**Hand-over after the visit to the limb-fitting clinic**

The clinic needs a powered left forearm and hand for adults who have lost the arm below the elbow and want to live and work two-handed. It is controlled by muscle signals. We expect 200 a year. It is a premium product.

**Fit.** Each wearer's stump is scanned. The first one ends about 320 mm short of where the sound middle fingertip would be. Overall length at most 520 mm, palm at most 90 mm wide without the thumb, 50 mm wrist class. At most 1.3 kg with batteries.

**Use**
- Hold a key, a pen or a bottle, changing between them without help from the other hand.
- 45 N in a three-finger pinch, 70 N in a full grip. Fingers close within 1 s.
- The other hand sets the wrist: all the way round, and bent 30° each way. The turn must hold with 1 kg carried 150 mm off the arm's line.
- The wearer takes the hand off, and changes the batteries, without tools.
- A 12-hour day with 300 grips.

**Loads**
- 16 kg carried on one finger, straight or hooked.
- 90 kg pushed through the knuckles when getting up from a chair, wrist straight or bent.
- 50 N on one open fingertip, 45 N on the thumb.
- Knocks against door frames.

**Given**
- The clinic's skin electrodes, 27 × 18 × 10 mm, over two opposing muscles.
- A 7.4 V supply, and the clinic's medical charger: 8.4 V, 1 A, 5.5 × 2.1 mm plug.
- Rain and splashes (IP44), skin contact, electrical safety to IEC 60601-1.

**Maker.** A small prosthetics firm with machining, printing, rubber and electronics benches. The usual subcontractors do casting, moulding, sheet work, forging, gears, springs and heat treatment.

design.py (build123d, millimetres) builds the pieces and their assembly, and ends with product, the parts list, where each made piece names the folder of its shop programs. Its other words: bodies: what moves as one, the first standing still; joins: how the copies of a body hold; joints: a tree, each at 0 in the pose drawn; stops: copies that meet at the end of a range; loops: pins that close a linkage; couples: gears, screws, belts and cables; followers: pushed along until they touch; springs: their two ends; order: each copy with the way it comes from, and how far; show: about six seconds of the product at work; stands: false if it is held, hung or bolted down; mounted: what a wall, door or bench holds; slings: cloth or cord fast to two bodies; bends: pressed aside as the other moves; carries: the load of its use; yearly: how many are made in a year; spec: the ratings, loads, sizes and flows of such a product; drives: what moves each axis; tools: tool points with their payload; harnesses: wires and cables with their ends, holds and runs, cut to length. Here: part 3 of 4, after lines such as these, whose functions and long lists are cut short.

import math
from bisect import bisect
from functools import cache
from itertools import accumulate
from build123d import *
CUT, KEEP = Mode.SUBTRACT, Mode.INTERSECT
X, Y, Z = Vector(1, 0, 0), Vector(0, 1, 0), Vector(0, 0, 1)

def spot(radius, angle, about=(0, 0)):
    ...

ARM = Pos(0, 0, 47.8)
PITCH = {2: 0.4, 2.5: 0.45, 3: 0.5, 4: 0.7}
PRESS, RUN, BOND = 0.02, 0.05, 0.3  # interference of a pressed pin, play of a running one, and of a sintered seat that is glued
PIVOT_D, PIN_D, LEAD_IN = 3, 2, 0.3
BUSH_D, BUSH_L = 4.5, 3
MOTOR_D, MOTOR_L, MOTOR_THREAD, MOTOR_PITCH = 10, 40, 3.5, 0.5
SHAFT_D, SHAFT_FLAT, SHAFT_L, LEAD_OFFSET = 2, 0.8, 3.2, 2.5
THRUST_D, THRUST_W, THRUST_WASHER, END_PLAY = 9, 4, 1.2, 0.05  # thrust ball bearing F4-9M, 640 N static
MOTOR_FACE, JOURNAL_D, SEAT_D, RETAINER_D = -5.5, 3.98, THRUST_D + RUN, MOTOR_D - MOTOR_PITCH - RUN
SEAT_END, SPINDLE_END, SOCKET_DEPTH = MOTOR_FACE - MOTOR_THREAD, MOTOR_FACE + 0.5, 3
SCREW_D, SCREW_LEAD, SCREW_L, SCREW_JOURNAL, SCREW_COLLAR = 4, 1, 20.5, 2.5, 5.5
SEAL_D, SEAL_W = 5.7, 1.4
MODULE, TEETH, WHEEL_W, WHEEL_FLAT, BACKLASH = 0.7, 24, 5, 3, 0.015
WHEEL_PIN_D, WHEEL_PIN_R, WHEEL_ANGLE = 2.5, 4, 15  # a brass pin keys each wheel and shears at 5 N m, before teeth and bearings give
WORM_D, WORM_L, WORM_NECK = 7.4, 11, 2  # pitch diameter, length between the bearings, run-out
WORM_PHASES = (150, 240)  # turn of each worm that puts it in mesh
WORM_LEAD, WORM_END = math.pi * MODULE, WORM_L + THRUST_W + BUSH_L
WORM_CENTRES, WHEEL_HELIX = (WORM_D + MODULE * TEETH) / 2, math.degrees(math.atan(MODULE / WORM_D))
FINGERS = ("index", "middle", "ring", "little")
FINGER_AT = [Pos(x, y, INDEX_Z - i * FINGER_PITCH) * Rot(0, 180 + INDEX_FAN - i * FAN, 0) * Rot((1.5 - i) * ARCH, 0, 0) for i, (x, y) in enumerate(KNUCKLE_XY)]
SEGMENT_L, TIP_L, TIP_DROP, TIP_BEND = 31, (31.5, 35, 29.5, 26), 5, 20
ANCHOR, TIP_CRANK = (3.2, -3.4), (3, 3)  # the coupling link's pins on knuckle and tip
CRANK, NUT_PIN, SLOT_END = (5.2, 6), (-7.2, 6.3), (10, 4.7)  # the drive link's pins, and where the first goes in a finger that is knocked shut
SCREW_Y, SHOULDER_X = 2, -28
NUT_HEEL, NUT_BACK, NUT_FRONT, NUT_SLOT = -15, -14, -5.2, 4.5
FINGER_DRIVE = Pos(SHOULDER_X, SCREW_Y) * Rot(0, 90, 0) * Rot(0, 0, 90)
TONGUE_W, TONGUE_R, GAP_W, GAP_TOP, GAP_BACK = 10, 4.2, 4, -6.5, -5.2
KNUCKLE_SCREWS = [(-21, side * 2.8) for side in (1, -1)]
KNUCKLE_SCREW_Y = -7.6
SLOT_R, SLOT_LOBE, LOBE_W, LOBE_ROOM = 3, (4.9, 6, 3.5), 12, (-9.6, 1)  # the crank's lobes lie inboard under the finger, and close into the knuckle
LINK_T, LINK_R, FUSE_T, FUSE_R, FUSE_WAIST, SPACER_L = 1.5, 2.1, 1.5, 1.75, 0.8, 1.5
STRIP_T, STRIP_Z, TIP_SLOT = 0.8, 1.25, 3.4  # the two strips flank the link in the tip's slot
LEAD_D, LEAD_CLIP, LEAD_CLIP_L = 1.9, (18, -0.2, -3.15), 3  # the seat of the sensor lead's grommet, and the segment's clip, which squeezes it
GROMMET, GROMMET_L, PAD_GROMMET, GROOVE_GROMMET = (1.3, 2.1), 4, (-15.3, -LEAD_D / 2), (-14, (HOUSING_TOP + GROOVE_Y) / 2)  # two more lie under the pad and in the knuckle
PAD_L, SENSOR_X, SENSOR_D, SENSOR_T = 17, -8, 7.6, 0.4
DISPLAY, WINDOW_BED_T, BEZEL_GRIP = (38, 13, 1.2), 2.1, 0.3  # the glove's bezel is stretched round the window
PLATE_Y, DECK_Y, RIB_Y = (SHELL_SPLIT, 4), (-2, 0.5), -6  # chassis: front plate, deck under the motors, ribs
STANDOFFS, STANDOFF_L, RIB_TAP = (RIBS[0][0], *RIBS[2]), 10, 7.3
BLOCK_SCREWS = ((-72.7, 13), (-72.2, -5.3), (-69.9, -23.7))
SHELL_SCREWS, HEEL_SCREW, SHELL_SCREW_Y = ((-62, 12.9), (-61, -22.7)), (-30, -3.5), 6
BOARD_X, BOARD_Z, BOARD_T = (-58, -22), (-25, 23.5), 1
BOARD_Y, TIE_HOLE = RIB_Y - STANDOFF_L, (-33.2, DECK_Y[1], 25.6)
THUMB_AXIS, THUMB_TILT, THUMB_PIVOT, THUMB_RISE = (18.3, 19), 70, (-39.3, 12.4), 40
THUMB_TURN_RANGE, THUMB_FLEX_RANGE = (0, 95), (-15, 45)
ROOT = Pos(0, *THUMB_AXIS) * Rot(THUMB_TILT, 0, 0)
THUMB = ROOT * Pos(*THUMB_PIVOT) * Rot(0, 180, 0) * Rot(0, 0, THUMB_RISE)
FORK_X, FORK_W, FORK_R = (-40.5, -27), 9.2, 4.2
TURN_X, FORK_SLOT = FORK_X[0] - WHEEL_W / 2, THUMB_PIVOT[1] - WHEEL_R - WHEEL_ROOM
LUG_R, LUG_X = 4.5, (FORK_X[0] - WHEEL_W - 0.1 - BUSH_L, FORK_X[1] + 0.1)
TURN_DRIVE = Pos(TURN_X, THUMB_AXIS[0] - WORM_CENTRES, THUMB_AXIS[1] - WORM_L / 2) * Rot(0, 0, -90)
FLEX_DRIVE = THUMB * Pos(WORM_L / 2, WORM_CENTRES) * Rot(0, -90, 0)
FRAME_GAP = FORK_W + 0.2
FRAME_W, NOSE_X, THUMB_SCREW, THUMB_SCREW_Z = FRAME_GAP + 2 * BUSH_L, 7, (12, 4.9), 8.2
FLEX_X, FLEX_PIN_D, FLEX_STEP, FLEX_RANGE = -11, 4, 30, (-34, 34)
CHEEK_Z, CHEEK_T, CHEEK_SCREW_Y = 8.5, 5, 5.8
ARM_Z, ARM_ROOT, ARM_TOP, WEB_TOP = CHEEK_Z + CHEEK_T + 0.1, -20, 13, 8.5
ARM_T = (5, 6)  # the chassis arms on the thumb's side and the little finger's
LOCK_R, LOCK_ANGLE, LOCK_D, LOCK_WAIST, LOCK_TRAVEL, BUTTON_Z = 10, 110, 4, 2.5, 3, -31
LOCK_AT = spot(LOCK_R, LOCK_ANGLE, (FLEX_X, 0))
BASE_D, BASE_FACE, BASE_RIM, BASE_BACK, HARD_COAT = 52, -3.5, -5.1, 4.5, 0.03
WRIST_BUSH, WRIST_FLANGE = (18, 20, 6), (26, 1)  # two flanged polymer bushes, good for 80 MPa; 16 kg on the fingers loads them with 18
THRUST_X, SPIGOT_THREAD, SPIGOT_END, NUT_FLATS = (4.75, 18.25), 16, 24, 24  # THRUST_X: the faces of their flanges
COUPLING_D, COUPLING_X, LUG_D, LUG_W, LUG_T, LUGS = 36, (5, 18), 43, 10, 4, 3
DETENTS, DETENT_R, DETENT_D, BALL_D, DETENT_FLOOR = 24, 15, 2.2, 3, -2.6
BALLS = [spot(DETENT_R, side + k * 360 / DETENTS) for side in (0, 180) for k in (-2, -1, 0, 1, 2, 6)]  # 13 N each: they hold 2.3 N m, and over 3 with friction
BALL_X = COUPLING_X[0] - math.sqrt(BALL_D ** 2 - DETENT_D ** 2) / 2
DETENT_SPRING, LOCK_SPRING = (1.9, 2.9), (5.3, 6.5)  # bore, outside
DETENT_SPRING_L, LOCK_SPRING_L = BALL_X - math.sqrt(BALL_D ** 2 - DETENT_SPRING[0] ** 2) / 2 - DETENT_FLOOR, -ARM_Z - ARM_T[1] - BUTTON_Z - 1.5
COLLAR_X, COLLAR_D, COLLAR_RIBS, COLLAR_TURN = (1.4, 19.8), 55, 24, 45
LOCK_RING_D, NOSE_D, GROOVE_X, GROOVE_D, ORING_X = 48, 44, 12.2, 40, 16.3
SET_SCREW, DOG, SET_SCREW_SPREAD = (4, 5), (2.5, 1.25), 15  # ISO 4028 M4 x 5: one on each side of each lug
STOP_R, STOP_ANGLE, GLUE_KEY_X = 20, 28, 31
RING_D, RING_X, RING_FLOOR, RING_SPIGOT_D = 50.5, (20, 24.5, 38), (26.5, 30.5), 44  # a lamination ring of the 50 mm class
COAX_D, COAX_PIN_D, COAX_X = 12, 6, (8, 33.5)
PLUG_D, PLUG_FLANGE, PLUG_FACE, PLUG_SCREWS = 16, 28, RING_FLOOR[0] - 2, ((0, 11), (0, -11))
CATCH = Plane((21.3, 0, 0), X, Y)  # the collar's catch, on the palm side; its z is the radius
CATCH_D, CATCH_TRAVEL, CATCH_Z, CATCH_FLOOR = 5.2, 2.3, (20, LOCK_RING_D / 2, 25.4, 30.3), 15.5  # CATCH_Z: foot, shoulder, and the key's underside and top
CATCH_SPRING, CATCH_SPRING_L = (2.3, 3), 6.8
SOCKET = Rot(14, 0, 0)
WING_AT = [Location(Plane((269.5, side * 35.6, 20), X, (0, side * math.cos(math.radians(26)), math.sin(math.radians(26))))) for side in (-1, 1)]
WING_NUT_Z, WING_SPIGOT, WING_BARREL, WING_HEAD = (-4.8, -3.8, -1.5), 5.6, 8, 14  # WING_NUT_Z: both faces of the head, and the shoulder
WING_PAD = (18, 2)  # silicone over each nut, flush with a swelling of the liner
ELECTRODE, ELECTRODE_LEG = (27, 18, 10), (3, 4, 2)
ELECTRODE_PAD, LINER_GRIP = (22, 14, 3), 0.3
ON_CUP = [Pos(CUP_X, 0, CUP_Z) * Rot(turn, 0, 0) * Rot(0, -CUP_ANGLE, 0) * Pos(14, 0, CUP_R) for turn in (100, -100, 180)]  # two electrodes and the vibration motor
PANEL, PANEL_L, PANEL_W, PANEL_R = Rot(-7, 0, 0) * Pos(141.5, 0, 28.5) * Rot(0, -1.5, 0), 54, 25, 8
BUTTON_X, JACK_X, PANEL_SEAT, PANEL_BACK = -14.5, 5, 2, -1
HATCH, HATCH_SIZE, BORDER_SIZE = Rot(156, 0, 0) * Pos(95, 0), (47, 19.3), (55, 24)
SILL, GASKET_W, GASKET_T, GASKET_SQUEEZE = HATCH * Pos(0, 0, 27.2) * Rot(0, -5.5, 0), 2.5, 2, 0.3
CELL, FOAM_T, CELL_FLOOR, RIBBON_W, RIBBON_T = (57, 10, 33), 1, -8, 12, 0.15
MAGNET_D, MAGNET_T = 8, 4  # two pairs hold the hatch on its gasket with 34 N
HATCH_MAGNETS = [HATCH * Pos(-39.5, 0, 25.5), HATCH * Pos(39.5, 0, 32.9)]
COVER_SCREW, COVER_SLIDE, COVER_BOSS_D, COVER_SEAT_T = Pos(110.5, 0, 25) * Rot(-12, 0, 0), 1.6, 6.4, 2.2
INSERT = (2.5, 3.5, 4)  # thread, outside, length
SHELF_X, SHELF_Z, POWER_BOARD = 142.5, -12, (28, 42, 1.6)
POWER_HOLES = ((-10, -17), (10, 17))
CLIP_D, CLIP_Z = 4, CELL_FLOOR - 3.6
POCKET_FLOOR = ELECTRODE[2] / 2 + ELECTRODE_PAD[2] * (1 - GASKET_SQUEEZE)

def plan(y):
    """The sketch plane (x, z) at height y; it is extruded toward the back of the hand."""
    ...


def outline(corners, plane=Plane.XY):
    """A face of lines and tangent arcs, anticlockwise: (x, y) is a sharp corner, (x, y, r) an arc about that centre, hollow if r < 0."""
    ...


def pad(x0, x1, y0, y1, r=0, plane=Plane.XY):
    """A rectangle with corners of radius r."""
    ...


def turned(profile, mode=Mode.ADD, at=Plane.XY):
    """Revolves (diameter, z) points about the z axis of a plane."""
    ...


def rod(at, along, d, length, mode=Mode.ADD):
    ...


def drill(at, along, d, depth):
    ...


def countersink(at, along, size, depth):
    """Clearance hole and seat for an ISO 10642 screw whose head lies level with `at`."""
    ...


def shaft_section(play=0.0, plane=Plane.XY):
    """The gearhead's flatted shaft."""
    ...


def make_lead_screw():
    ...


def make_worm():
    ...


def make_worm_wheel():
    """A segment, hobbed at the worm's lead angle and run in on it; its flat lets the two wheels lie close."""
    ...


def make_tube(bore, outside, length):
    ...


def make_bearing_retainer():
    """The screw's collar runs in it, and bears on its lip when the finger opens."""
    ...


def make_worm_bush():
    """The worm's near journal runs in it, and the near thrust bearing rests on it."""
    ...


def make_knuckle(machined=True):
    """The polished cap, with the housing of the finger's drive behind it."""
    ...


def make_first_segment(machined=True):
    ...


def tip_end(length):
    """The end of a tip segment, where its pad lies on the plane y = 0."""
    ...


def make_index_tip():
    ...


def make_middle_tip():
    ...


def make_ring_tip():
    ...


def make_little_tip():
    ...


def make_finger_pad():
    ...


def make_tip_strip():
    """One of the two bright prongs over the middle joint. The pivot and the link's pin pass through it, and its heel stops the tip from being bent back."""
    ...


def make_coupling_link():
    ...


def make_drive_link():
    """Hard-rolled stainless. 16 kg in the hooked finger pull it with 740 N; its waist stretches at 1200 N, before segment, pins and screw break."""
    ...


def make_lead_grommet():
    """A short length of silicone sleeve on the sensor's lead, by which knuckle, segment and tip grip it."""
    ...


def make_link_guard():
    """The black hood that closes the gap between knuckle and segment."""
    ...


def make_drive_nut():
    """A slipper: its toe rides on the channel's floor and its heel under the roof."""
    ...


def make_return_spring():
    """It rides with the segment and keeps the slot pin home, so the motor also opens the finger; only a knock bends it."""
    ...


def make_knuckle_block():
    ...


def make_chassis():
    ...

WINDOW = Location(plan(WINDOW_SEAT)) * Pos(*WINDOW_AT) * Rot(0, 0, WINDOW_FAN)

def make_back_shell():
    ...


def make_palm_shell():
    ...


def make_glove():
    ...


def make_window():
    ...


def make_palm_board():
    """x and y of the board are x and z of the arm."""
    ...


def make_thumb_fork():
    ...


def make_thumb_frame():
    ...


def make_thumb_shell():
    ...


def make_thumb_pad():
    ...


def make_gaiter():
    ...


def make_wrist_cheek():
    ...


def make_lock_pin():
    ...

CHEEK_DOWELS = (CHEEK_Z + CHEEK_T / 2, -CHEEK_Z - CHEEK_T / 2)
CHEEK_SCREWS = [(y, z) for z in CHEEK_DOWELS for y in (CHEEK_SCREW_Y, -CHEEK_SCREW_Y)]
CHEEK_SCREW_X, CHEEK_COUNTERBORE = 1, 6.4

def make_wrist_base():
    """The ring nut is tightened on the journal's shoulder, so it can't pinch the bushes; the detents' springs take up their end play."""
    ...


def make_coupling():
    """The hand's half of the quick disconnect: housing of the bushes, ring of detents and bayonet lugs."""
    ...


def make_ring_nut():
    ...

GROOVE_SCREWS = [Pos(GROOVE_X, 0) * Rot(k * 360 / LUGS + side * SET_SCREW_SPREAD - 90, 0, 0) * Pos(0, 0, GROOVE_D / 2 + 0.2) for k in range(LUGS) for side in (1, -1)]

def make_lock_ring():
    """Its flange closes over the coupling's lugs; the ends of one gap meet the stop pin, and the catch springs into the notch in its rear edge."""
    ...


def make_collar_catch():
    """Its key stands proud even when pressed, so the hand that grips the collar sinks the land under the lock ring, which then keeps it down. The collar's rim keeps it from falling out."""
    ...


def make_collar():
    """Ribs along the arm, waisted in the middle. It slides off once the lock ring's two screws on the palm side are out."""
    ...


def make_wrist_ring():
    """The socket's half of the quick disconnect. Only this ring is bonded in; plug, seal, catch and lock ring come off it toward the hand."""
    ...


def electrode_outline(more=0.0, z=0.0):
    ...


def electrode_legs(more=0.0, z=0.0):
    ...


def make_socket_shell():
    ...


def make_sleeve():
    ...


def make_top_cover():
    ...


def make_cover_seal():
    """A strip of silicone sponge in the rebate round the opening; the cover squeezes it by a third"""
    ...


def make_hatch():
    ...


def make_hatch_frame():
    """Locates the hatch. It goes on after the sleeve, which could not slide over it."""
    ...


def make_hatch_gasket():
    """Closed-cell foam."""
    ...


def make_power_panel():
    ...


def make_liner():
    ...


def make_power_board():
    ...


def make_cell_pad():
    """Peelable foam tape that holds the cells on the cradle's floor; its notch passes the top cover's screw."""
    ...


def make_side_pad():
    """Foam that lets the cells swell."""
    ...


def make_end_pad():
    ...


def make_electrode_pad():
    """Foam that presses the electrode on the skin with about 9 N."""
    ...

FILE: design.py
def make_wing_nut():
    """Its shoulder is drawn tight on the shell, and its head then squeezes the liner evenly. The screw ends 0.8 short of its face."""
    head, neck, shoulder = WING_NUT_Z
    with BuildPart() as nut:
        turned([(4, head), (WING_HEAD - 1.2, head), (WING_HEAD, head + 0.6), (WING_HEAD, neck), (WING_BARREL, neck), (WING_BARREL, shoulder), (WING_SPIGOT, shoulder), (WING_SPIGOT, -0.3), (4, -0.3)])
    return nut.part


def make_wing_pad():
    return make_disc(*WING_PAD)


def make_detent_spring():
    return make_tube(*DETENT_SPRING, DETENT_SPRING_L)


def make_catch_spring():
    return make_tube(*CATCH_SPRING, CATCH_SPRING_L)


def make_lock_spring():
    return make_tube(*LOCK_SPRING, LOCK_SPRING_L)


# ---------------------------------------------------------------- Bought parts
def make_gearmotor():
    """Gearhead, motor and encoder in one can, threaded at its nose."""
    with BuildPart() as motor:
        rod((0, 0, MOTOR_FACE), -Z, MOTOR_D, MOTOR_L)
        for seam in (MOTOR_THREAD, 13, MOTOR_L - 3):
            turned([(MOTOR_D - 0.6, MOTOR_FACE - seam - 0.4), (11, MOTOR_FACE - seam - 0.4), (11, MOTOR_FACE - seam), (MOTOR_D - 0.6, MOTOR_FACE - seam)], CUT)
        for side in (1, -1):  # spanner flats
            extrude(Pos(side * MOTOR_D / 2, 0, MOTOR_FACE - 6) * pad(-0.5, 0.5, -4, 4), -4, mode=CUT)
        drill((0, 0, MOTOR_FACE), -Z, SHAFT_D + RUN, 4)
    return motor.part


def make_motor_shaft():
    with BuildPart() as shaft:
        rod((0, 0, MOTOR_FACE), -Z, SHAFT_D, 4)
        extrude(shaft_section(0, Plane.XY.offset(MOTOR_FACE)), SHAFT_L)
    return shaft.part


def make_bush():
    with BuildPart() as bush:
        turned([(PIVOT_D + RUN, 0), (BUSH_D - 0.5, 0), (BUSH_D, LEAD_IN), (BUSH_D, BUSH_L - LEAD_IN), (BUSH_D - 0.5, BUSH_L), (PIVOT_D + RUN, BUSH_L)])
    return bush.part


def make_shaft_washer():
    return make_tube(SCREW_D, THRUST_D - 0.2, THRUST_WASHER)


def make_housing_washer():
    """With the caged balls."""
    with BuildPart() as race:
        turned([(5, THRUST_WASHER), (8, THRUST_WASHER), (8, THRUST_W - THRUST_WASHER), (THRUST_D, THRUST_W - THRUST_WASHER), (THRUST_D, THRUST_W), (SCREW_D + 0.2, THRUST_W),
                (SCREW_D + 0.2, THRUST_W - THRUST_WASHER), (5, THRUST_W - THRUST_WASHER)])
    return race.part


def make_wrist_bush():
    (bore, outside, length), (flange, thick) = WRIST_BUSH, WRIST_FLANGE
    with BuildPart() as bush:
        turned([(bore + 0.8, 0), (flange, 0), (flange, thick), (outside, thick), (outside, length - 0.8), (outside - 0.6, length), (bore, length), (bore, 0.4)])
    return bush.part


def make_dowel(d, length):
    with BuildPart() as dowel:
        rod((0, 0, 0), Z, d, length)
        chamfer(dowel.edges().filter_by(GeomType.CIRCLE), min(d, length) / 10)
    return dowel.part


def make_screw(head, d, length):
    """Heads: cap (ISO 4762), sunk (ISO 10642), button (ISO 7380), or pan (ISO 7045 and tapping screws)."""
    pan = 2 * d if d in PITCH else d + 2
    tops = {"cap": [(d, 0), (1.83 * d, 0), (1.83 * d, 0.9 * d), (1.65 * d, d), (0, d)], "sunk": [(d, -0.62 * d), (2.24 * d, 0), (0, 0)],
            "button": [(d, 0), (1.9 * d, 0), (1.9 * d, 0.1 * d), (1.6 * d, 0.35 * d), (0.9 * d, 0.55 * d), (0, 0.55 * d)],
            "pan": [(d, 0), (pan, 0), (pan, 0.45 * d), (1.25 * d, 0.8 * d), (0, 0.8 * d)]}[head]
    with BuildPart() as screw:
        turned([(0, -length), (0.76 * d, -length), (d, 0.12 * d - length), *tops])
        with BuildSketch(Plane.XY.offset(tops[-1][1])):
            RegularPolygon(0.36 * d, 6)
        extrude(amount=-0.4 * d, mode=CUT)
    return screw.part


def make_set_screw():
    (d, length), (dog, dog_l) = SET_SCREW, DOG
    with BuildPart() as screw:
        turned([(0, 0), (dog, 0), (dog, dog_l), (d - 0.8, dog_l), (d, dog_l + 0.4), (d, length - 0.4), (d - 0.8, length), (0, length)])
        with BuildSketch(Plane.XY.offset(length)):
            RegularPolygon(d / 4, 6, major_radius=False)
        extrude(amount=-1.5, mode=CUT)
    return screw.part


def make_o_ring(bore, cord):
    with BuildPart() as seal:
        Torus((bore + cord) / 2, cord / 2)
    return seal.part


def make_ball():
    with BuildPart() as ball:
        Sphere(BALL_D / 2)
    return ball.part


def make_e_clip():
    with BuildPart() as clip:
        turned([(2.3, 0), (6, 0), (6, 0.6), (2.3, 0.6)])
        extrude(pad(0, 4, -0.95, 0.95), 0.6, mode=CUT)
    return clip.part


def make_hex_nut(d, across, height):
    with BuildPart() as nut:
        with BuildSketch():
            RegularPolygon(across / 2, 6, major_radius=False)
        extrude(amount=height)
        Hole(d / 2)
    return nut.part


def make_insert():
    bore, outside, length = INSERT
    with BuildPart() as insert:
        turned([(bore, -length), (outside, -length), (outside, 0), (bore, 0)])
    return insert.part


def make_standoff():
    with BuildPart() as standoff:
        with BuildSketch():
            RegularPolygon(1.75, 6, major_radius=False)
        extrude(amount=STANDOFF_L)
        rod((0, 0, 0), -Z, 2, 4)
        drill((0, 0, STANDOFF_L), -Z, 2, 5)
    return standoff.part


def make_slab(length, width, thick, r):
    """Display and cells."""
    with BuildPart() as slab:
        extrude(pad(-length / 2, length / 2, -width / 2, width / 2, r), thick)
    return slab.part


def make_disc(d, thick):
    """Force sensors, the vibration motor and the wings' pads."""
    with BuildPart() as disc:
        rod((0, 0, 0), Z, d, thick)
    return disc.part


def make_pull_ribbon():
    """Wound once round both cells; its end lies on top as a tab."""
    half, height, t = CELL[1], CELL[2], RIBBON_T
    with BuildPart() as ribbon:
        extrude(pad(-half - t, half + t, -t, height + t, 0, Plane.YZ), RIBBON_W / 2, both=True)
        extrude(pad(-half, half, 0, height, 0, Plane.YZ), RIBBON_W, both=True, mode=CUT)
        extrude(outline([(-half, height), (half - 4, height + 2.5), (half - 4, height + 2.5 + t), (-half, height + t)], Plane.YZ), RIBBON_W / 2, both=True)
    return ribbon.part


def make_electrode():
    thick = ELECTRODE[2]
    with BuildPart() as electrode:
        extrude(electrode_outline(0, thick / 2), 0.5 - thick)
        for x in (-9, 0, 9):  # skin contacts
            extrude(pad(x - 2.5, x + 2.5, -6, 6, 1, Plane.XY.offset(-thick / 2)), 1)
        extrude(electrode_legs(), ELECTRODE_LEG[2])  # suspension legs
    return electrode.part


def make_coax_plug():
    """It is screwed in from the hand's side; the plug on its lead passes the same hole."""
    with BuildPart() as plug:
        turned([(0, COAX_X[0] + 2), (COAX_PIN_D - 1, COAX_X[0] + 2), (COAX_PIN_D, COAX_X[0] + 2.5), (COAX_PIN_D, PLUG_FACE), (PLUG_FLANGE, PLUG_FACE), (PLUG_FLANGE, RING_FLOOR[0]),
                (PLUG_D, RING_FLOOR[0]), (PLUG_D, COAX_X[1]), (0, COAX_X[1])], at=Plane.YZ)
        for at in PLUG_SCREWS:
            countersink((PLUG_FACE, *at), X, 2, 3)
    return plug.part


def make_coax_socket():
    with BuildPart() as socket:
        rod((COAX_X[0], 0), X, COAX_D, SPIGOT_END - COAX_X[0])
        drill((COAX_X[0] + 1.5, 0), X, COAX_PIN_D + RUN, 20)
    return socket.part


def make_power_switch():
    with BuildPart() as switch:
        turned([(0, -14), (10.5, -14), (10.5, -9), (12, -9), (12, 0), (14, 0), (14, 1.4), (13, 2), (10.6, 2), (10.6, 1), (10, 1), (10, 1.6), (0, 1.2)])
    return switch.part


def make_jack():
    with BuildPart() as jack:
        turned([(0, -13), (6.5, -13), (6.5, -8), (8, -8), (8, 0), (10, 0), (10, 2), (5.7, 2), (5.7, -7), (2, -7), (2, 1), (0, 1)])
    return jack.part


# ---------------------------------------------------------------- Assembly
def facing(at, way):
    """A place in the arm whose z axis points that way."""
    return ARM * Location(Plane(at, z_dir=way))


if __name__ == "__main__":
    fingers = [ARM * at for at in FINGER_AT]
    middles = [at * Pos(SEGMENT_L, 0) for at in fingers]
    ends = [at * tip_end(length) for at, length in zip(middles, TIP_L)]
    screw_drives, worm_drives = [at * FINGER_DRIVE for at in fingers], [ARM * TURN_DRIVE, ARM * FLEX_DRIVE]
    meshed = [at * Rot(0, 0, phase) for at, phase in zip(worm_drives, WORM_PHASES)]
    bearing_places = [*(at * Pos(0, 0, -THRUST_W) for at in screw_drives), *(at * Rot(180, 0, 0) for at in worm_drives), *(at * Pos(0, 0, WORM_L) for at in worm_drives)]
    root, digit, socket = ARM * ROOT, ARM * THUMB, ARM * SOCKET
    fuse_angle = math.degrees(math.atan2(CRANK[1] - NUT_PIN[1], CRANK[0] - NUT_PIN[0]))

    knuckle, segment, finger_pad, strip, guard = make_knuckle(), make_first_segment(), make_finger_pad(), make_tip_strip(), make_link_guard()
    link, fuse, drive_nut, lead_screw, return_spring = make_coupling_link(), make_drive_link(), make_drive_nut(), make_lead_screw(), make_return_spring()
    retainer, worm, wheel, cheek, wing_nut, detent_spring = make_bearing_retainer(), make_worm(), make_worm_wheel(), make_wrist_cheek(), make_wing_nut(), make_detent_spring()
    motor, shaft, bush, seal, sensor = make_gearmotor(), make_motor_shaft(), make_bush(), make_o_ring(SCREW_D, 1), make_disc(SENSOR_D, SENSOR_T)
    small_inner, small_outer, worm_bush, slot_spacer = make_shaft_washer(), make_housing_washer(), make_worm_bush(), make_tube(PIVOT_D + RUN, BUSH_D, SPACER_L)
    wrist_bush, groove_screw, plug_screw = make_wrist_bush(), make_set_screw(), make_screw("sunk", 2, 6)
    pivot_pin, slot_pin, flex_pin, wheel_pin = make_dowel(PIVOT_D, 14), make_dowel(PIVOT_D, LOBE_W), make_dowel(FLEX_PIN_D, 10), make_dowel(WHEEL_PIN_D, 6)
    short_pin, tip_pin, link_pin = (make_dowel(PIN_D, length) for length in (6, 8, 10))
    thumb_screw, block_screw, cheek_screw, wing_screw = make_screw("sunk", 2, 6), make_screw("sunk", 2.5, 8), make_screw("cap", 3, 8), make_screw("button", 4, 4)
    knuckle_screw, board_screw, shell_screw, shelf_screw = make_screw("cap", 2, 6), make_screw("pan", 2, 4), make_screw("pan", 2.2, 13), make_screw("pan", 2.2, 6.5)
    side_pad, standoff, ball, magnet, cell, electrode = make_side_pad(), make_standoff(), make_ball(), make_dowel(MAGNET_D, MAGNET_T), make_slab(*CELL, 2), make_electrode()
    electrode_pad, wing_pad, grommet = make_electrode_pad(), make_wing_pad(), make_lead_grommet()

    assembly = Compound(children=[
        socket * make_socket_shell(),  # Socket shell-1
        socket * make_sleeve(),  # Sleeve-1
        socket * make_top_cover(),  # Top cover-1
        socket * COVER_SCREW * Rot(180, 0, 0) * make_insert(),  # Cover insert-1
        socket * COVER_SCREW * Rot(180, 0, 0) * Pos(0, 0, COVER_SEAT_T) * make_screw("pan", 2.5, 6),  # Cover screw-1
        socket * COVER_SCREW * Pos(0, 0, -0.38) * make_o_ring(3, 1),  # Screw seal-1
        socket * make_cover_seal(),  # Cover seal-1
        socket * make_hatch(),  # Hatch-1
        socket * make_hatch_frame(),  # Hatch frame-1
        socket * SILL * make_hatch_gasket(),  # Hatch gasket-1
        socket * make_liner(),  # Liner-1
        *[socket * at * wing_screw for at in WING_AT],  # Wing screw
        *[socket * at * wing_nut for at in WING_AT],  # Wing nut
        *[socket * at * Pos(0, 0, WING_NUT_Z[0] - WING_PAD[1]) * wing_pad for at in WING_AT],  # Wing pad
        *[socket * at * Pos(0, 0, z) * magnet for z in (-MAGNET_T, 0) for at in HATCH_MAGNETS],  # Magnet
        *[socket * at * electrode for at in ON_CUP[:2]],  # Electrode
        *[socket * at * Pos(0, 0, POCKET_FLOOR - ELECTRODE_PAD[2]) * electrode_pad for at in ON_CUP[:2]],  # Electrode pad
        socket * ON_CUP[2] * Pos(0, 0, 0.5) * make_disc(10, 3),  # Vibration motor-1
        *[socket * HATCH * Pos(0, side * CELL[1] / 2, CELL_FLOOR + FOAM_T) * cell for side in (-1, 1)],  # Cell
        socket * HATCH * Pos(0, 0, CELL_FLOOR) * make_cell_pad(),  # Cell pad-1
        socket * HATCH * Pos(0, 0, CELL_FLOOR + FOAM_T) * make_pull_ribbon(),  # Pull ribbon-1
        *[socket * HATCH * Pos(0, side * CELL[1], CELL_FLOOR + FOAM_T + CELL[2] / 2) * Rot(-90 * side, 0, 0) * side_pad for side in (1, -1)],  # Side pad
        socket * HATCH * Pos(-CELL[0] / 2, 0, CELL_FLOOR + FOAM_T + CELL[2] / 2) * Rot(0, -90, 0) * make_end_pad(),  # End pad-1
        socket * PANEL * make_power_panel(),  # Power panel-1
        socket * PANEL * Pos(BUTTON_X, 0, PANEL_SEAT) * make_power_switch(),  # Power switch-1
        socket * PANEL * Pos(BUTTON_X, 0, PANEL_BACK - 2) * make_hex_nut(12, 14, 2),  # Switch nut-1
        socket * PANEL * Pos(JACK_X, 0, PANEL_SEAT) * make_jack(),  # Charging jack-1
        socket * PANEL * Pos(JACK_X, 0, PANEL_BACK - 2) * make_hex_nut(8, 10, 2),  # Jack nut-1
        socket * Pos(SHELF_X, 0, SHELF_Z) * make_power_board(),  # Power board-1
        *[socket * Pos(SHELF_X + x, y, SHELF_Z + POWER_BOARD[2]) * shelf_screw for x, y in POWER_HOLES],  # Shelf screw

        ARM * make_wrist_ring(),  # Wrist ring-1
        ARM * make_coax_plug(),  # Coax plug-1
        *[facing((PLUG_FACE, *at), -X) * plug_screw for at in PLUG_SCREWS],  # Plug screw
        facing((ORING_X, 0), X) * make_o_ring(41.5, 1.5),  # Collar seal-1
        ARM * make_lock_ring(),  # Lock ring-1
        *[ARM * at * groove_screw for at in GROOVE_SCREWS],  # Groove screw
        ARM * make_collar(),  # Collar-1
        ARM * Location(CATCH) * make_collar_catch(),  # Collar catch-1
        ARM * Location(CATCH.offset(CATCH_FLOOR)) * make_catch_spring(),  # Catch spring-1
        ARM * make_coupling(),  # Coupling-1
        *[facing((x, 0), X * side) * wrist_bush for x, side in zip(THRUST_X, (1, -1))],  # Wrist bush
        ARM * make_ring_nut(),  # Ring nut-1
        ARM * make_coax_socket(),  # Coax socket-1
        ARM * make_wrist_base(),  # Wrist base-1
        *[ARM * Pos(BALL_X, *at) * ball for at in BALLS],  # Detent ball
        *[facing((DETENT_FLOOR, *at), X) * detent_spring for at in BALLS],  # Detent spring
        *[ARM * Pos(0, 0, z) * cheek for z in (CHEEK_Z, -CHEEK_Z - CHEEK_T)],  # Wrist cheek
        *[facing((CHEEK_SCREW_X, y, z), X) * cheek_screw for y, z in CHEEK_SCREWS],  # Cheek screw
        *[facing((FLEX_X, 0, side * CHEEK_Z), Z * side) * flex_pin for side in (1, -1)],  # Flexion pin
        ARM * Pos(*LOCK_AT) * make_lock_pin(),  # Lock pin-1
        facing((*LOCK_AT, -ARM_Z - ARM_T[1]), -Z) * make_lock_spring(),  # Lock spring-1
        ARM * Pos(*LOCK_AT, ARM_Z + ARM_T[0]) * Rot(0, 0, -90) * make_e_clip(),  # Lock clip-1

        ARM * make_chassis(),  # Chassis-1
        ARM * make_knuckle_block(),  # Knuckle block-1
        *[facing((x, PLATE_Y[1], z), Y) * block_screw for x, z in BLOCK_SCREWS],  # Block screw
        *[facing((x, RIB_Y, z), -Y) * standoff for x, z in STANDOFFS],  # Standoff
        ARM * Location(plan(BOARD_Y)) * make_palm_board(),  # Palm board-1
        *[facing((x, BOARD_Y - BOARD_T, z), -Y) * board_screw for x, z in STANDOFFS],  # Board screw
        ARM * make_back_shell(),  # Back shell-1
        ARM * make_palm_shell(),  # Palm shell-1
        *[facing((x, SHELL_SCREW_Y, z), Y) * shell_screw for x, z in SHELL_SCREWS],  # Shell screw
        facing((HEEL_SCREW[0], SHELL_SCREW_Y, HEEL_SCREW[1]), Y) * make_screw("pan", 2, 10),  # Heel screw-1
        ARM * WINDOW * Pos(0, 0, -DISPLAY[2] - 0.1) * make_slab(*DISPLAY, 0.5),  # Display-1
        ARM * WINDOW * make_window(),  # Window-1
        ARM * make_glove(),  # Glove-1

        *[at * knuckle for at in fingers],  # Knuckle
        *[at * Pos(x, KNUCKLE_SCREW_Y, z) * Rot(90, 0, 0) * knuckle_screw for at in fingers for x, z in KNUCKLE_SCREWS],  # Knuckle screw
        *[at * segment for at in fingers],  # First segment
        middles[0] * make_index_tip(),  # Index tip-1
        middles[1] * make_middle_tip(),  # Middle tip-1
        middles[2] * make_ring_tip(),  # Ring tip-1
        middles[3] * make_little_tip(),  # Little tip-1
        *[at * Pos(0, 0, side * STRIP_Z) * strip for at in middles for side in (1, -1)],  # Tip strip
        *[at * finger_pad for at in ends],  # Finger pad
        *[at * Pos(SENSOR_X, 0) * Rot(-90, 0, 0) * sensor for at in ends],  # Force sensor
        *[at * Pos(*seat) * Pos(-GROMMET_L / 2, 0) * Rot(0, 90, 0) * grommet for frames, seat in ((fingers, LEAD_CLIP), (ends, PAD_GROMMET), (fingers, GROOVE_GROMMET)) for at in frames],  # Lead grommet
        *[at * link for at in fingers],  # Coupling link
        *[at * guard for at in fingers],  # Link guard
        *[at * return_spring for at in fingers],  # Return spring
        *[at * Pos(*NUT_PIN) * Rot(0, 0, fuse_angle) * fuse for at in fingers],  # Drive link
        *[at * drive_nut for at in fingers],  # Drive nut
        *[at * Pos(x, 0, z) * bush for at in fingers for x, gap in ((0, GAP_W), (SEGMENT_L, TIP_SLOT)) for z in (gap / 2, -gap / 2 - BUSH_L)],  # Bush
        *[at * Pos(x, 0, -7) * pivot_pin for at in fingers for x in (0, SEGMENT_L)],  # Pivot pin
        *[at * Pos(*ANCHOR, -5) * link_pin for at in fingers],  # Link pin
        *[at * Pos(*TIP_CRANK, -4) * tip_pin for at in middles],  # Tip pin
        *[at * Pos(*CRANK, -LOBE_W / 2) * slot_pin for at in fingers],  # Slot pin
        *[at * Pos(*CRANK, z) * slot_spacer for at in fingers for z in (FUSE_T / 2, -FUSE_T / 2 - SPACER_L)],  # Slot spacer
        *[at * Pos(*NUT_PIN, -3) * short_pin for at in fingers],  # Short pin
        facing((COUPLING_X[0] - 3, *spot(STOP_R, STOP_ANGLE)), X) * short_pin,  # Short pin-5
        *[facing((BASE_FACE - 3, 0, z), X) * short_pin for z in CHEEK_DOWELS],  # Short pin
        *[at * lead_screw for at in screw_drives],  # Lead screw
        *[at * Pos(0, 0, SEAL_W - 0.5) * seal for at in screw_drives],  # Drive seal
        *[at * motor for at in screw_drives],  # Finger motor
        *[at * shaft for at in screw_drives],  # Finger motor shaft
        *[at * Pos(0, 0, MOTOR_FACE) * retainer for at in screw_drives],  # Bearing retainer
        *[at * small_inner for at in bearing_places],  # Drive bearing inner
        *[at * small_outer for at in bearing_places],  # Drive bearing outer

        *[at * motor for at in worm_drives],  # Thumb motor
        *[at * shaft for at in meshed],  # Thumb motor shaft
        *[at * worm for at in meshed],  # Worm
        *[at * Pos(0, 0, MOTOR_FACE) * worm_bush for at in worm_drives],  # Worm bush
        root * Location(Plane((TURN_X, 0), -Y, X)) * wheel,  # Worm wheel-1
        root * Pos(*THUMB_PIVOT) * Rot(0, 0, WHEEL_ANGLE) * wheel,  # Worm wheel-2
        root * Pos(FORK_X[0] - 3.5, -WHEEL_PIN_R) * Rot(0, 90, 0) * wheel_pin,  # Wheel pin-1
        root * Pos(*spot(WHEEL_PIN_R, WHEEL_ANGLE, THUMB_PIVOT), FORK_W / 2 - 6) * wheel_pin,  # Wheel pin-2
        root * make_thumb_fork(),  # Thumb fork-1
        root * Pos(LUG_X[0] + 0.35, 0) * Rot(0, 90, 0) * make_dowel(PIVOT_D, 24),  # Thumb axle-1
        *[root * Pos(x, 0) * Rot(0, 90, 0) * bush for x in LUG_X],  # Bush
        *[digit * Pos(0, 0, z) * bush for z in (FRAME_GAP / 2, -FRAME_W / 2)],  # Bush
        *[at * Pos(0, 0, WORM_END - BUSH_L) * bush for at in worm_drives],  # Bush
        digit * Pos(0, 0, -7) * pivot_pin,  # Pivot pin-9
        digit * make_thumb_frame(),  # Thumb frame-1
        digit * make_thumb_shell(),  # Thumb shell-1
        digit * make_thumb_pad(),  # Thumb pad-1
        *[digit * Location(Plane((*THUMB_SCREW, side * THUMB_SCREW_Z), z_dir=Z * side)) * thumb_screw for side in (1, -1)],  # Thumb screw
        ARM * make_gaiter(),  # Gaiter-1
    ])


# ---------------------------------------------------------------- Wiring
# VM, 7.4 V, 2.5 A with all motors running: two cells in series, resettable fuse F1 (3 A), and Q1, which the power switch turns on; it crosses the wrist on the coaxial connector.
# Fingers and thumb tighten in turn, four motors at most, so VM peaks at 5.4 A for half a second; every plug on its way bears 6 A.
# +3V3, 0.1 A: regulator U6 of the palm board, for processor, radio, encoders, force sensors and display.  V_EMG, 2 mA: VM filtered, for the electrodes, whose ground AGND has its own band.
# Motors 1 to 6 (four fingers, thumb rotation, thumb flexion), 0.4 A, and 1.33 A for the last 0.2 s of a grip: bridges U3 to U5, sockets J1 to J6, whose leads also carry the Hall encoders.
# Force sensors: J9 to J12, to the processor's converters. Display: J8. Electrodes and vibration motor: J6 to J8 of the power board, and on through the wrist to J13.
# Cells: J1 and J2 of the power board, each through a plug pair that comes out of the hatch with the cell.
# Charging: an 8.4 V 1 A medical lithium-ion charger (IEC 60601-1, type BF) feeds the cells through Q2, D1 and F2 of the power board; U1 balances them, and each has its own protection.
# Q2 opens on a wrong charger (U2), an overcharged cell (U1), or cold or hot thermistors (U3); any charger holds Q1 off. Both boards are coated against damp.
# Screws and worms lock themselves, so there are no brakes; the power switch cuts all drives.
HAND = Location()
SUPPLY_NETS, WRIST_SIGNALS, DISPLAY_NETS, SUPPLY_AMPS = ["VM", "VM", "GND", "GND"], ["EMG_OPEN", "EMG_CLOSE", "BUZZ"], ["GND", "+3V3", "SDA", "SCL"], 2.5
POWER_SOCKETS = {"J1": ("Nano-Fit", (-1.5, 0), ["PACK", "MID", "TS", "GND"]), "J2": ("Nano-Fit", (-1.5, -8), ["MID", "GND", "TS", "GND"]), "J3": ("SH top", (10.5, -6), ["SWITCH", "GND"]),
                 "J4": ("PH top", (10, -15.5), ["CHARGE", "GND"]), "J5": ("Nano-Fit", (-1.5, 10.3), ["VM", "GND", "AGND", *WRIST_SIGNALS]), "J6": ("SH top", (10.5, 1.2), ["V_EMG", "AGND", "SKIN_OPEN"]),
                 "J7": ("SH top", (10.5, 9.5), ["V_EMG", "AGND", "SKIN_CLOSE"]), "J8": ("SH top", (-10, 16.8), ["V_BUZZ", "BUZZ"])}


def motor_nets(k):
    return [f"M{k}A", f"M{k}B", "+3V3", "GND", f"HALL{k}A", f"HALL{k}B"]


def sensor_nets(k):
    return ["+3V3", f"FORCE{k}"]


def point(frame, *at):
    """A point of that frame in the product's."""
    return list((ARM * frame * Pos(*at)).position)


def points(frame, *places):
    return [point(frame, *at) for at in places]


def way(frame, direction):
    return list((frame * Pos(direction)).position - frame.position)


def leaves(copy, frame, at, out, by="lead"):
    return {"on": copy, "by": by, "at": point(frame, *at), "out": way(frame, out)}


def held(frame, at, along, **how):
    return {**how, "at": point(frame, *at), "along": way(frame, along)}


def lead(name, step, unit_end, run, board, ref, nets, wire, amps, holds=None, thin=None, colours=("red", "blue", "orange", "brown", "yellow", "white"), **plug):
    """One unit's wires, to their plug on a board. thin: the size of those that only carry signals."""
    sizes = [*((wire, load) for load in amps), *[(thin or wire, 0.01)] * 6]
    wires = [[net, f"unit.{k}", f"plug.{k}", f"{size} {'black' if net == 'GND' else colour}", load] for k, (net, colour, (size, load)) in enumerate(zip(nets, colours, sizes), 1)]
    ends = {"unit": unit_end, "plug": {"board": f"{board} board-1", "ref": ref, "keyed": "marked with its socket's number", **plug}}
    return {"name": name, "after": step, "ends": ends, "holds": holds or {}, "runs": [["unit", *run, "plug"]], "wires": wires}


def motor_lead(k, name, copy, drive, side, run, holds=None, **plug):
    rear = (*spot(LEAD_OFFSET, side), MOTOR_FACE - MOTOR_L)
    return lead(f"{name} motor", "Board screw-1", leaves(copy, drive, rear, -Z), run, "Palm", f"J{k}", motor_nets(k), "AWG32 flex", (0.4, 0.4), holds, **plug)

def sensor_lead(k, in_tip, in_palm):
    """Laid while the finger is still off the hand. It crosses both joints in free loops between its grommets. A new sensor is soldered to it under the pad."""
    at, length = FINGER_AT[k - 1], TIP_L[k - 1]
    end = at * Pos(SEGMENT_L, 0) * tip_end(length)
    start = leaves(f"Force sensor-{k}", end, (SENSOR_X - SENSOR_D / 2 + 0.5, -0.35), -X, "solder") | {"pitch": 0.8, "row": way(at, Z)}
    holds = {"pad": held(end, PAD_GROMMET, -X, by=f"Lead grommet-{4 + k}"), "segment": held(at, LEAD_CLIP, -X, by=f"Lead grommet-{k}"),
             "groove": held(at, GROOVE_GROMMET, -X, by=f"Lead grommet-{8 + k}")}
    run = [3, "pad", in_tip, *points(at, (SEGMENT_L + 9, 0), (SEGMENT_L, -3), (24, -1.5, -2.6)), "segment", 36.4, *points(at, (9, 1.5, -1.8), (4.5, 2.2), (0, 3.6), (-3.6, 0), (-6, -4.5)),
           "groove", in_palm[0], *points(at, (-24, -4.5), (-28, -4.8), (-31, -6.5)), *in_palm[1:]]
    return lead(f"{FINGERS[k - 1].capitalize()} sensor", f"Tip pin-{k}", start, run, "Palm", f"J{8 + k}", sensor_nets(k), "AWG32 flex", (), holds, colours=("black", "black"),
                fitted_in_place=True, after="Board screw-1")


def socket_lead(name, step, unit_end, run, ref, wire, amps=(), holds=None, thin=None):
    return lead(name, step, unit_end, run, "Power", ref, POWER_SOCKETS[ref][2], wire, amps, holds, thin)


def cell_leads(k, side, y, socket_y):
    """The cell's own lead, and the board's. Their plug pair lies loose beside the board, and follows the cell out of the hatch to be parted there."""
    pair, wires = {"by": "Nano-Fit 2x2", "at": point(SOCKET, 145, y, 5), "keyed": f"marked with cell {k}"}, {"wire": "AWG22 silicone", "amps": (SUPPLY_AMPS,) * 2, "thin": "AWG26 silicone"}
    start = leaves(f"Cell-{k}", SOCKET * HATCH, (CELL[0] / 2, side * CELL[1] / 2, CELL_FLOOR + 4), X)
    own = socket_lead(f"Cell {k}", "@cells", start, [25], f"J{k}", **wires)
    own["ends"]["plug"] = pair | {"out": way(SOCKET, -X), "mates": f"Cell {k} extension.unit"}
    loop = [70, *points(SOCKET, (160, y * 0.8, 13), (156, socket_y - 3, 19), (146, socket_y - 2, 13))]
    return own, socket_lead(f"Cell {k} extension", "Shelf screw-1", pair | {"out": way(SOCKET, X), "mates": f"Cell {k}.plug"}, loop, f"J{k}", **wires)


# A motor stops at any angle when it is screwed home, so each lead has a loop that also reaches from half a turn away.
MOTOR_RUNS = ([22, *points(HAND, (-18, -10.5, 24.5), (-17.5, -15, 25), (-18, -18, 20.5))], [22, *points(HAND, (-18, -11, 8.5), (-18, -13.5, 13.5), (-18.5, -18, 12))],
              [21, *points(HAND, (-17.8, -12.5, -14.5), (-21, -14.5, -18.5), (-20, -18.5, -17))], [39, *points(HAND, (-15, -11, -23.5), (-17, -14.5, -22.5), (-22, -15.5, -26), (-31, -14.5, -32), (-35, -17, -30))])
harnesses = [
    *(motor_lead(k, finger.capitalize(), f"Finger motor-{k}", at * FINGER_DRIVE, 180, run) for k, (finger, at, run) in enumerate(zip(FINGERS, FINGER_AT, MOTOR_RUNS), 1)),
    motor_lead(5, "Thumb rotation", "Thumb motor-1", TURN_DRIVE, 0, [39, *points(HAND, (-41, 2, -35.5), (-36, -6, -35), (-43, -16, -31.5))]),
    motor_lead(6, "Thumb flexion", "Thumb motor-2", FLEX_DRIVE, 0,
               [62, *points(THUMB, (56, 10.6, -2), (50, 10, -6.2), (24, 10, -6.3), (15, 11.7, -7.6)), "thumb", 65, *points(ROOT, (-33, 14, 10.5), (-23, 7, 10), (-20, 2, 15)), "deck",
                30, *points(HAND, (-37, -4, 32.5), (-37, -10, 30.5), (-34.5, -16.5, 27))],
               {"thumb": held(THUMB, (9, WORM_CENTRES, -8.7), -X, by="Thumb shell-1"), "deck": held(HAND, (-30.9, -0.8, 29.2), Vector(-0.84, 0, 0.54), tie="Chassis-1")}, fitted_in_place=True),
    *(sensor_lead(k, free, run) for k, (free, run) in enumerate(((37, [24]), (41, [22.5]), (35, [24]), (31, [42, *points(HAND, (-61.5, -15.5, -30), (-64.8, -18, -23), (-63.5, -18.5, -17))])), 1)),
    lead("Hand supply", "Board screw-1", leaves("Coax socket-1", HAND, (COAX_X[0], -1, 1), -X), [50, *points(HAND, (-4, -1, 1), (-10, -5), (-12, -14, -2))],
         "Palm", "J7", SUPPLY_NETS, "AWG24 silicone", (SUPPLY_AMPS / 2,) * 4, fitted_in_place=True),
    lead("Hand signals", "Board screw-1", leaves("Coax socket-1", HAND, (COAX_X[0], 2, -1.5), -X), [45, *points(HAND, (-4, 2, -2), (-12, -1, -3), (-15, -9, -3.5))],
         "Palm", "J13", ["GND", *WRIST_SIGNALS], "AWG32 flex", (0.01, 0.01, 0.01, 0.08)),
    lead("Display", "Board screw-1", leaves("Display-1", WINDOW, (17, 0, -DISPLAY[2] - 1), -X),
         [60, *points(HAND, (-36, -21, -3), (-36, -20.5, -11), (-47, -20, -12), (-49, -20, 0), (-47, -19, 7))], "Palm", "J8", DISPLAY_NETS, "AWG32 flex", ()),
    socket_lead("Wrist", "Shelf screw-1", leaves("Coax plug-1", HAND, (COAX_X[1], 0), X), [90, "cradle", 40, point(SOCKET, 132, 11, 15)], "J5", "AWG22 silicone", (SUPPLY_AMPS,) * 2,
                {"cradle": held(SOCKET * HATCH, (20, 0, CLIP_Z), X, by="Socket shell-1")}, "AWG26 silicone"),
    *cell_leads(1, -1, 17, 1), *cell_leads(2, 1, -16, -8),
    *(socket_lead(f"Electrode {k}", f"Electrode-{k}", leaves(f"Electrode-{k}", SOCKET * ON_CUP[k - 1], (-ELECTRODE[0] / 2, 0, 3.5), -X), [42, point(SOCKET, 156, y, 5)], f"J{5 + k}", "AWG32 flex")
      for k, y in ((1, -8), (2, 12))),
    socket_lead("Vibration motor", "@liner", leaves("Vibration motor-1", SOCKET * ON_CUP[2], (-5, 0, 2), -X),
                [70, *points(SOCKET, (168, 6, -21), (160, 17, -5), (145, 20, 3))], "J8", "AWG32 flex", (0.08, 0.08)),
    *(socket_lead(name, "@liner", leaves(f"{name}-1", SOCKET * PANEL, (x, 0, PANEL_SEAT - depth), -Z, "solder"), run, ref, wire, amps)
      for name, x, depth, run, ref, wire, amps in (("Power switch", BUTTON_X, 14, [80, *points(SOCKET, (135, 10, 11), (148, 19, 13), (157, 8, 12), (153, -5, 8))], "J3", "AWG30 silicone", ()),
                                                   ("Charging jack", JACK_X, 13, [75, *points(SOCKET, (140, -6, 10), (135, -19, 10), (148, -22, 11))], "J4", "AWG26 silicone", (1, 1)))),
]


# ---------------------------------------------------------------- Product
def made(material, finish, *names, **more):
    return {name: {"folder": name.lower().replace(" ", "_"), "material": material, "finish": finish, **more} for name in names}


def unit(name, grams, material, finish, **more):
    return {"bought": name, "grams": grams, "material": material, "finish": finish, **more}


def thread(male, d, pitch, start, end):
    return {"male": male, "d": d, "pitch": pitch, "from": list(start), "to": list(end)}


def copies(name, *numbers):
    return [f"{name}-{k}" for k in numbers]


def put(names, toward=None, travel=30, frame=Location()):
    step = {"put": [names] if isinstance(names, str) else names}
    return step if toward is None else {**step, "from": way(frame, toward), "travel": travel}


def joint(name, kind, on, moves, at, axis, limits=None, **more):
    return {"name": name, "type": kind, "on": on, "moves": moves, "at": at, "axis": list(axis), **({"range": list(limits)} if limits else {}), **more}


def bearing(k):
    return [f"Drive bearing inner-{k}", f"Drive bearing outer-{k}"]


# The motors run free at 15,200 rpm on 7.4 V and give 6.1 mN m at their limit of 1.33 A. Screws, channels and worms are packed with PTFE grease.
# A finger's link is pulled with 170 N. The hand closes in 0.9 s and grips with about 80 N in power grip, 34 N in tripod and 22 N in key grip.
FINGER_MOTOR = "10 mm coreless DC motor 7.4 V 3 W, planetary gearbox 20:1, with Hall encoder"
THUMB_MOTOR = "10 mm coreless DC motor 7.4 V 3 W, planetary gearbox 48:1, with Hall encoder"
COAX = "six-band coaxial wrist connector (slip ring), 6 A"
THRUST_BEARING = "thrust ball bearing F4-9M, 4 x 9 x 4"
motor_nose = [thread(True, MOTOR_D, MOTOR_PITCH, (0, 0, MOTOR_FACE), (0, 0, SEAT_END))]

pieces = {
    **made("PA12", "#c4c5c7 paint", "Socket shell", "Hatch frame"),
    **made("PA12", "#141414 paint", "Sleeve", "Top cover", "Hatch", "Thumb shell"),
    **made("PA12", "#1e1e1e plastic", "Collar", "Power panel", "Back shell", "Palm shell", "Link guard"),
    **made("acrylic", "#141418 clear", "Window"),
    **made("silicone", "#f08a44 rubber", "Liner", "Wing pad"),
    **made("silicone", "#262827 rubber", "Glove", "Gaiter"),
    **made("rubber NBR", "#262827 rubber", "Finger pad", "Thumb pad"),
    # All castings are solution treated and aged to T6 before they are machined.
    **made("aluminium A356", "polished aluminium", "Knuckle"),
    **made("aluminium A356", "aluminium", "First segment"),
    **made("aluminium A356", "#141414 paint", "Knuckle block", "Index tip", "Middle tip", "Ring tip", "Little tip"),
    **made("aluminium 7075-T6", "anodised aluminium", "Chassis", "Thumb frame", "Wrist ring"),
    **made("aluminium 7075-T6", "#1a1a1a anodised", "Wrist base", threads=[thread(True, SPIGOT_THREAD, 1, (SPIGOT_END, 0, 0), (THRUST_X[1] + 1.5, 0, 0))]),
    **made("brass C360", "brass", "Ring nut", threads=[thread(False, SPIGOT_THREAD, 1, (SPIGOT_END, 0, 0), (THRUST_X[1], 0, 0))]),
    **made("stainless steel 303", "stainless steel", "Lock ring", "Collar catch", "Wing nut"),
    **made("stainless steel 420", "stainless steel", "Lock pin", "Coupling", "Wrist cheek", "Worm"),
    **made("stainless steel 420", "stainless steel", "Lead screw", threads=[thread(True, SCREW_D, SCREW_LEAD, (0, 0, SCREW_L), (0, 0, SCREW_JOURNAL))]),
    **made("phosphor bronze", "bronze", "Drive nut", threads=[thread(False, SCREW_D, SCREW_LEAD, (NUT_BACK, SCREW_Y, 0), (NUT_FRONT, SCREW_Y, 0))]),
    **made("phosphor bronze", "bronze", "Worm wheel", "Worm bush", "Bearing retainer"),
    **made("brass C360", "brass", "Thumb fork"),
    **made("stainless spring steel 301", "stainless steel", "Tip strip", "Coupling link", "Drive link", "Detent spring", "Lock spring", "Catch spring"),
    **made("stainless spring steel 301", "stainless steel", "Return spring", flexible=True),
    **made("foam", "black foam", "Cell pad", "Side pad", "End pad", "Electrode pad", "Hatch gasket"),
    **made("FR4", "green", "Palm board", "Power board"),
    "Finger motor": unit(FINGER_MOTOR, 17, "steel", "stainless steel", threads=motor_nose),
    "Finger motor shaft": unit(FINGER_MOTOR, 0.2, "steel", "stainless steel"),
    "Thumb motor": unit(THUMB_MOTOR, 17, "steel", "stainless steel", threads=motor_nose),
    "Thumb motor shaft": unit(THUMB_MOTOR, 0.2, "steel", "stainless steel"),
    "Bush": unit("polymer plain bush 3 x 4.5 x 3", 0.04, "acetal (POM)", "dark grey plastic"),
    "Wrist bush": unit("polymer flanged plain bush 18 x 20 x 6, flange 26 x 1, 80 MPa static", 0.8, "PA6-GF30", "dark grey plastic"),
    "Groove screw": unit("stainless set screw with dog point ISO 4028 M4 x 5", 0.3, "stainless steel 304", "blackened steel",
                         threads=[thread(True, SET_SCREW[0], PITCH[4], (0, 0, DOG[1]), (0, 0, SET_SCREW[1]))]),
    "Slot spacer": unit("round spacer 3 x 4.5 x 1.5", 0.1, "brass", "nickel"),
    "Wheel pin": unit("brass shear pin 2.5 m6 x 6, half hard, ground", 0.25, "brass", "brass"),
    "Drive bearing inner": unit(THRUST_BEARING, 0.4, "bearing steel 100Cr6", "stainless steel"),
    "Drive bearing outer": unit(THRUST_BEARING, 0.7, "bearing steel 100Cr6", "stainless steel"),
    "Lead grommet": unit("silicone sleeve 1.3 x 2.1, 4 long", 0.01, "silicone", "black rubber"),
    "Pull ribbon": unit("polyester ribbon 12 wide", 0.2, "fabric", "red fabric"),
    "Cover seal": unit("self-adhesive closed-cell silicone sponge strip 2 x 1.6", 0.2, "foam", "black foam"),
    "Force sensor": unit("force-sensing resistor 7.6 mm, 0.2 to 20 N, 3.3 V, with solder tabs", 0.1, "PET", "amber plastic"),
    "Display": unit("e-paper status display 38 x 13, white on black, I2C, 3.3 V", 2, "glass", "#0a0a0a plastic"),
    "Electrode": unit("myoelectric electrode 27 x 18 x 10 with amplifier, 7.4 V", 4.5, "ABS", "grey plastic"),
    "Vibration motor": unit("coin vibration motor 10 x 3, 3 V 80 mA", 1, "steel", "stainless steel"),
    "Cell": unit("lithium-ion pouch cell 3.7 V 2200 mAh, 57 x 33 x 10, with protection circuit and thermistor", 40, "aluminium", "white plastic"),
    "Coax plug": unit(COAX, 5, "PBT-GF30", "black plastic"),
    "Coax socket": unit(COAX, 3, "PBT-GF30", "black plastic"),
    "Power switch": unit("latching push switch M12, IP67, with sealing ring, 24 V 1 A", 6, "aluminium", "black plastic", threads=[thread(True, 12, 0.75, (0, 0, 0), (0, 0, -9))]),
    "Switch nut": unit("panel nut M12 x 0.75", 1, "brass", "nickel", threads=[thread(False, 12, 0.75, (0, 0, 0), (0, 0, 2))]),
    "Jack nut": unit("panel nut M8 x 1", 0.6, "brass", "nickel", threads=[thread(False, 8, 1, (0, 0, 0), (0, 0, 2))]),
    "Standoff": unit("hexagon spacer M2 x 10, male-female", 0.8, "brass", "brass",
                     threads=[thread(True, 2, PITCH[2], (0, 0, 0), (0, 0, -4)), thread(False, 2, PITCH[2], (0, 0, STANDOFF_L), (0, 0, STANDOFF_L - 5))]),
    **{name: unit(f"hardened stainless dowel pin ISO 8734 {size}", grams, "stainless steel 420", "stainless steel")
       for name, size, grams in (("Short pin", "2 x 6", 0.15), ("Slot pin", "3 x 12", 0.66), ("Thumb axle", "3 x 24", 1.3), ("Flexion pin", "4 x 10", 0.97))},
    "Block screw": {"bought": "ISO10642 M2.5x8", "finish": "zinc steel"},  # class 10.9
    "Charging jack": {"bought": "JACK 5.5x2.1", "finish": "blackened steel"},
    **{name: {"bought": size} for name, size in {"Drive seal": "ORING 4x1", "Collar seal": "ORING 41.5x1.5", "Screw seal": "ORING 3x1", "Magnet": "MAGNET 8x4", "Cover insert": "INSERT M2.5x4"}.items()},
    **{name: {"bought": size, "finish": "stainless steel"} for name, size in {
        "Pivot pin": "ISO2338 3x14", "Plug screw": "ISO10642 M2x6",
        "Link pin": "ISO2338 2x10", "Tip pin": "ISO2338 2x8", "Detent ball": "BALL 3", "Lock clip": "DIN6799 2.3",
        "Knuckle screw": "ISO4762 M2x6", "Thumb screw": "ISO10642 M2x6", "Cheek screw": "ISO4762 M3x8", "Wing screw": "ISO7380 M4x4", "Board screw": "ISO7045 M2x4",
        "Heel screw": "ISO7045 M2x10", "Cover screw": "ISO7045 M2.5x6", "Shell screw": "TAPPING 2.2x13", "Shelf screw": "TAPPING 2.2x6.5"}.items()},
}

detents, groove_screws = dict(enumerate(BALLS, 1)), {f"Groove screw-{k}": at for k, at in enumerate(GROOVE_SCREWS, 1)}
bodies = {
    "socket": ["Socket shell-1"],
    "collar": ["Lock ring-1", "Collar-1", *groove_screws],
    "collar catch": ["Collar catch-1"],
    "coupling": ["Coupling-1", *copies("Wrist bush", 1, 2)],
    "wrist": ["Wrist base-1", "Ring nut-1", "Coax socket-1", *copies("Wrist cheek", 1, 2),
              *copies("Cheek screw", 1, 2, 3, 4), *copies("Short pin", 6, 7), *copies("Detent spring", *detents)],
    **{f"detent {k}": [f"Detent ball-{k}"] for k in detents},
    "palm": ["Chassis-1", "Knuckle block-1", "Palm board-1", "Back shell-1", "Palm shell-1", "Display-1", "Window-1", "Glove-1", "Heel screw-1", "Lock spring-1",
             "Thumb motor-1", "Worm bush-1", *copies("Drive bearing outer", 5, 7), *copies("Bush", 17, 18, 21), *copies("Flexion pin", 1, 2), *copies("Shell screw", 1, 2),
             *copies("Block screw", 1, 2, 3), *copies("Standoff", 1, 2, 3), *copies("Board screw", 1, 2, 3)],
    "wrist lock": ["Lock pin-1", "Lock clip-1"],
    "rotation worm": ["Worm-1", "Thumb motor shaft-1", *copies("Drive bearing inner", 5, 7)],
    "thumb fork": ["Thumb fork-1", "Gaiter-1", "Thumb axle-1", "Pivot pin-9", *copies("Worm wheel", 1, 2), *copies("Wheel pin", 1, 2)],
    "thumb": ["Thumb frame-1", "Thumb shell-1", "Thumb pad-1", "Thumb motor-2", "Worm bush-2", *copies("Drive bearing outer", 6, 8), *copies("Bush", 19, 20, 22),
              *copies("Thumb screw", 1, 2)],
    "flexion worm": ["Worm-2", "Thumb motor shaft-2", *copies("Drive bearing inner", 6, 8)],
}

# Every metal thread, also the motors' noses and the ring nut, is set with medium threadlocker; each motor is screwed home on its retainer or bush.
# The lock ring's screws are run down to the groove's floor and backed off a quarter turn.
# Pins and bushes are pressed with a stepped punch, which sets their depth; the wheel pins also get retaining compound.
# A bead of peelable silicone closes the last tenths round the finger housings and their lead grooves; it is not drawn
joins = [
    *([name, "Socket shell-1", "glue"] for name in ("Wrist ring-1", "Sleeve-1", "Hatch frame-1", "Cell pad-1", "End pad-1", *copies("Side pad", 1, 2),
                                                    "Hatch gasket-1", "Cover seal-1", *copies("Electrode pad", 1, 2), *copies("Magnet", 1, 2))),
    *([name, "Cell pad-1", "glue"] for name in copies("Cell", 1, 2)),
    *([name, "Hatch-1", "glue"] for name in copies("Magnet", 3, 4)),
    ["Power panel-1", "Top cover-1", "glue"], ["Cover insert-1", "Top cover-1", "press"],
    *([f"Magnet-{k}", f"Magnet-{k + 2}", "magnet"] for k in (1, 2)),
    *([name, "Liner-1", "press"] for name in copies("Electrode", 1, 2)),
    *([name, "Coupling-1", "press"] for name in copies("Wrist bush", 1, 2)),
    *([name, "Chassis-1", "press"] for name in (*copies("Flexion pin", 1, 2), *copies("Bush", 17, 18, 21))),
    *([name, "Wrist base-1", "press"] for name in copies("Short pin", 6, 7)),
    *([name, "Thumb fork-1", "press"] for name in ("Thumb axle-1", "Pivot pin-9")),
    *([name, "Thumb frame-1", "press"] for name in copies("Bush", 19, 20, 22)),
    *([f"Wheel pin-{k}", f"Worm wheel-{k}", "press"] for k in (1, 2)),
    ["Short pin-5", "Wrist ring-1", "press"], ["Coax socket-1", "Wrist base-1", "glue"], ["Lock clip-1", "Lock pin-1", "snap"],
    ["Display-1", "Back shell-1", "glue"], ["Window-1", "Back shell-1", "glue"], ["Pull ribbon-1", "Cell-1", "glue"],
    ["Charging jack-1", "Power panel-1", "glue"],  # bedded in sealant against splashes
    # Silicone is bonded with RTV silicone adhesive; the gaiter's seat on the thumb shell is masked from the paint, and primed with silane.
    *([f"Wing pad-{k}", name, "glue"] for k in (1, 2) for name in ("Liner-1", f"Wing nut-{k}")),
    ["Vibration motor-1", "Liner-1", "glue"], ["Thumb pad-1", "Thumb shell-1", "glue"], ["Gaiter-1", "Glove-1", "glue"], ["Glove-1", "Wrist base-1", "glue"],
    ["Gaiter-1", "Thumb shell-1", "glue"],
]

joints = [
    joint("collar catch", "slide", "socket", "collar catch", point(Location(CATCH), 0, 0, CATCH_Z[1]), -CATCH.z_dir, (0, CATCH_TRAVEL)),
    joint("collar", "hinge", "socket", "collar", point(HAND, GROOVE_X, 0), -X, (0, COLLAR_TURN), after={"collar catch": CATCH_TRAVEL}, holds_by=["Collar catch-1", "Lock ring-1"]),
    joint("release", "slide", "socket", "coupling", point(HAND, GROOVE_X, 0), -X, (0, 25), after={"collar catch": CATCH_TRAVEL, "collar": COLLAR_TURN}, comes_out=True),
    joint("wrist rotation", "hinge", "coupling", "wrist", point(HAND, GROOVE_X, 0), X, holds_by=["Detent ball-1", "Coupling-1"]),
    *(joint(f"detent {k}", "slide", "wrist", f"detent {k}", point(HAND, BALL_X, *at), X, (-0.6, 0)) for k, at in detents.items()),
    joint("wrist flexion", "hinge", "wrist", "palm", point(HAND, FLEX_X, 0), -Z, FLEX_RANGE, after={"wrist lock": LOCK_TRAVEL}, holds_by=["Lock pin-1", "Wrist cheek-1"]),
    joint("wrist lock", "slide", "palm", "wrist lock", point(HAND, *LOCK_AT), Z, (0, LOCK_TRAVEL)),
    joint("thumb rotation", "hinge", "palm", "thumb fork", point(ROOT, THUMB_PIVOT[0], 0), -X, THUMB_TURN_RANGE),
    joint("rotation worm", "hinge", "palm", "rotation worm", point(TURN_DRIVE, 0, 0), way(TURN_DRIVE, Z)),
    joint("thumb flexion", "hinge", "thumb fork", "thumb", point(THUMB, 0, 0), way(ROOT, Z), THUMB_FLEX_RANGE),
    joint("flexion worm", "hinge", "thumb", "flexion worm", point(FLEX_DRIVE, 0, 0), way(FLEX_DRIVE, Z)),
]
couples = [{"follows": "rotation worm", "drive": "thumb rotation", "ratio": -TEETH, "between": ["Worm-1", "Worm wheel-1"]},
           {"follows": "flexion worm", "drive": "thumb flexion", "ratio": -TEETH, "between": ["Worm-2", "Worm wheel-2"]}]
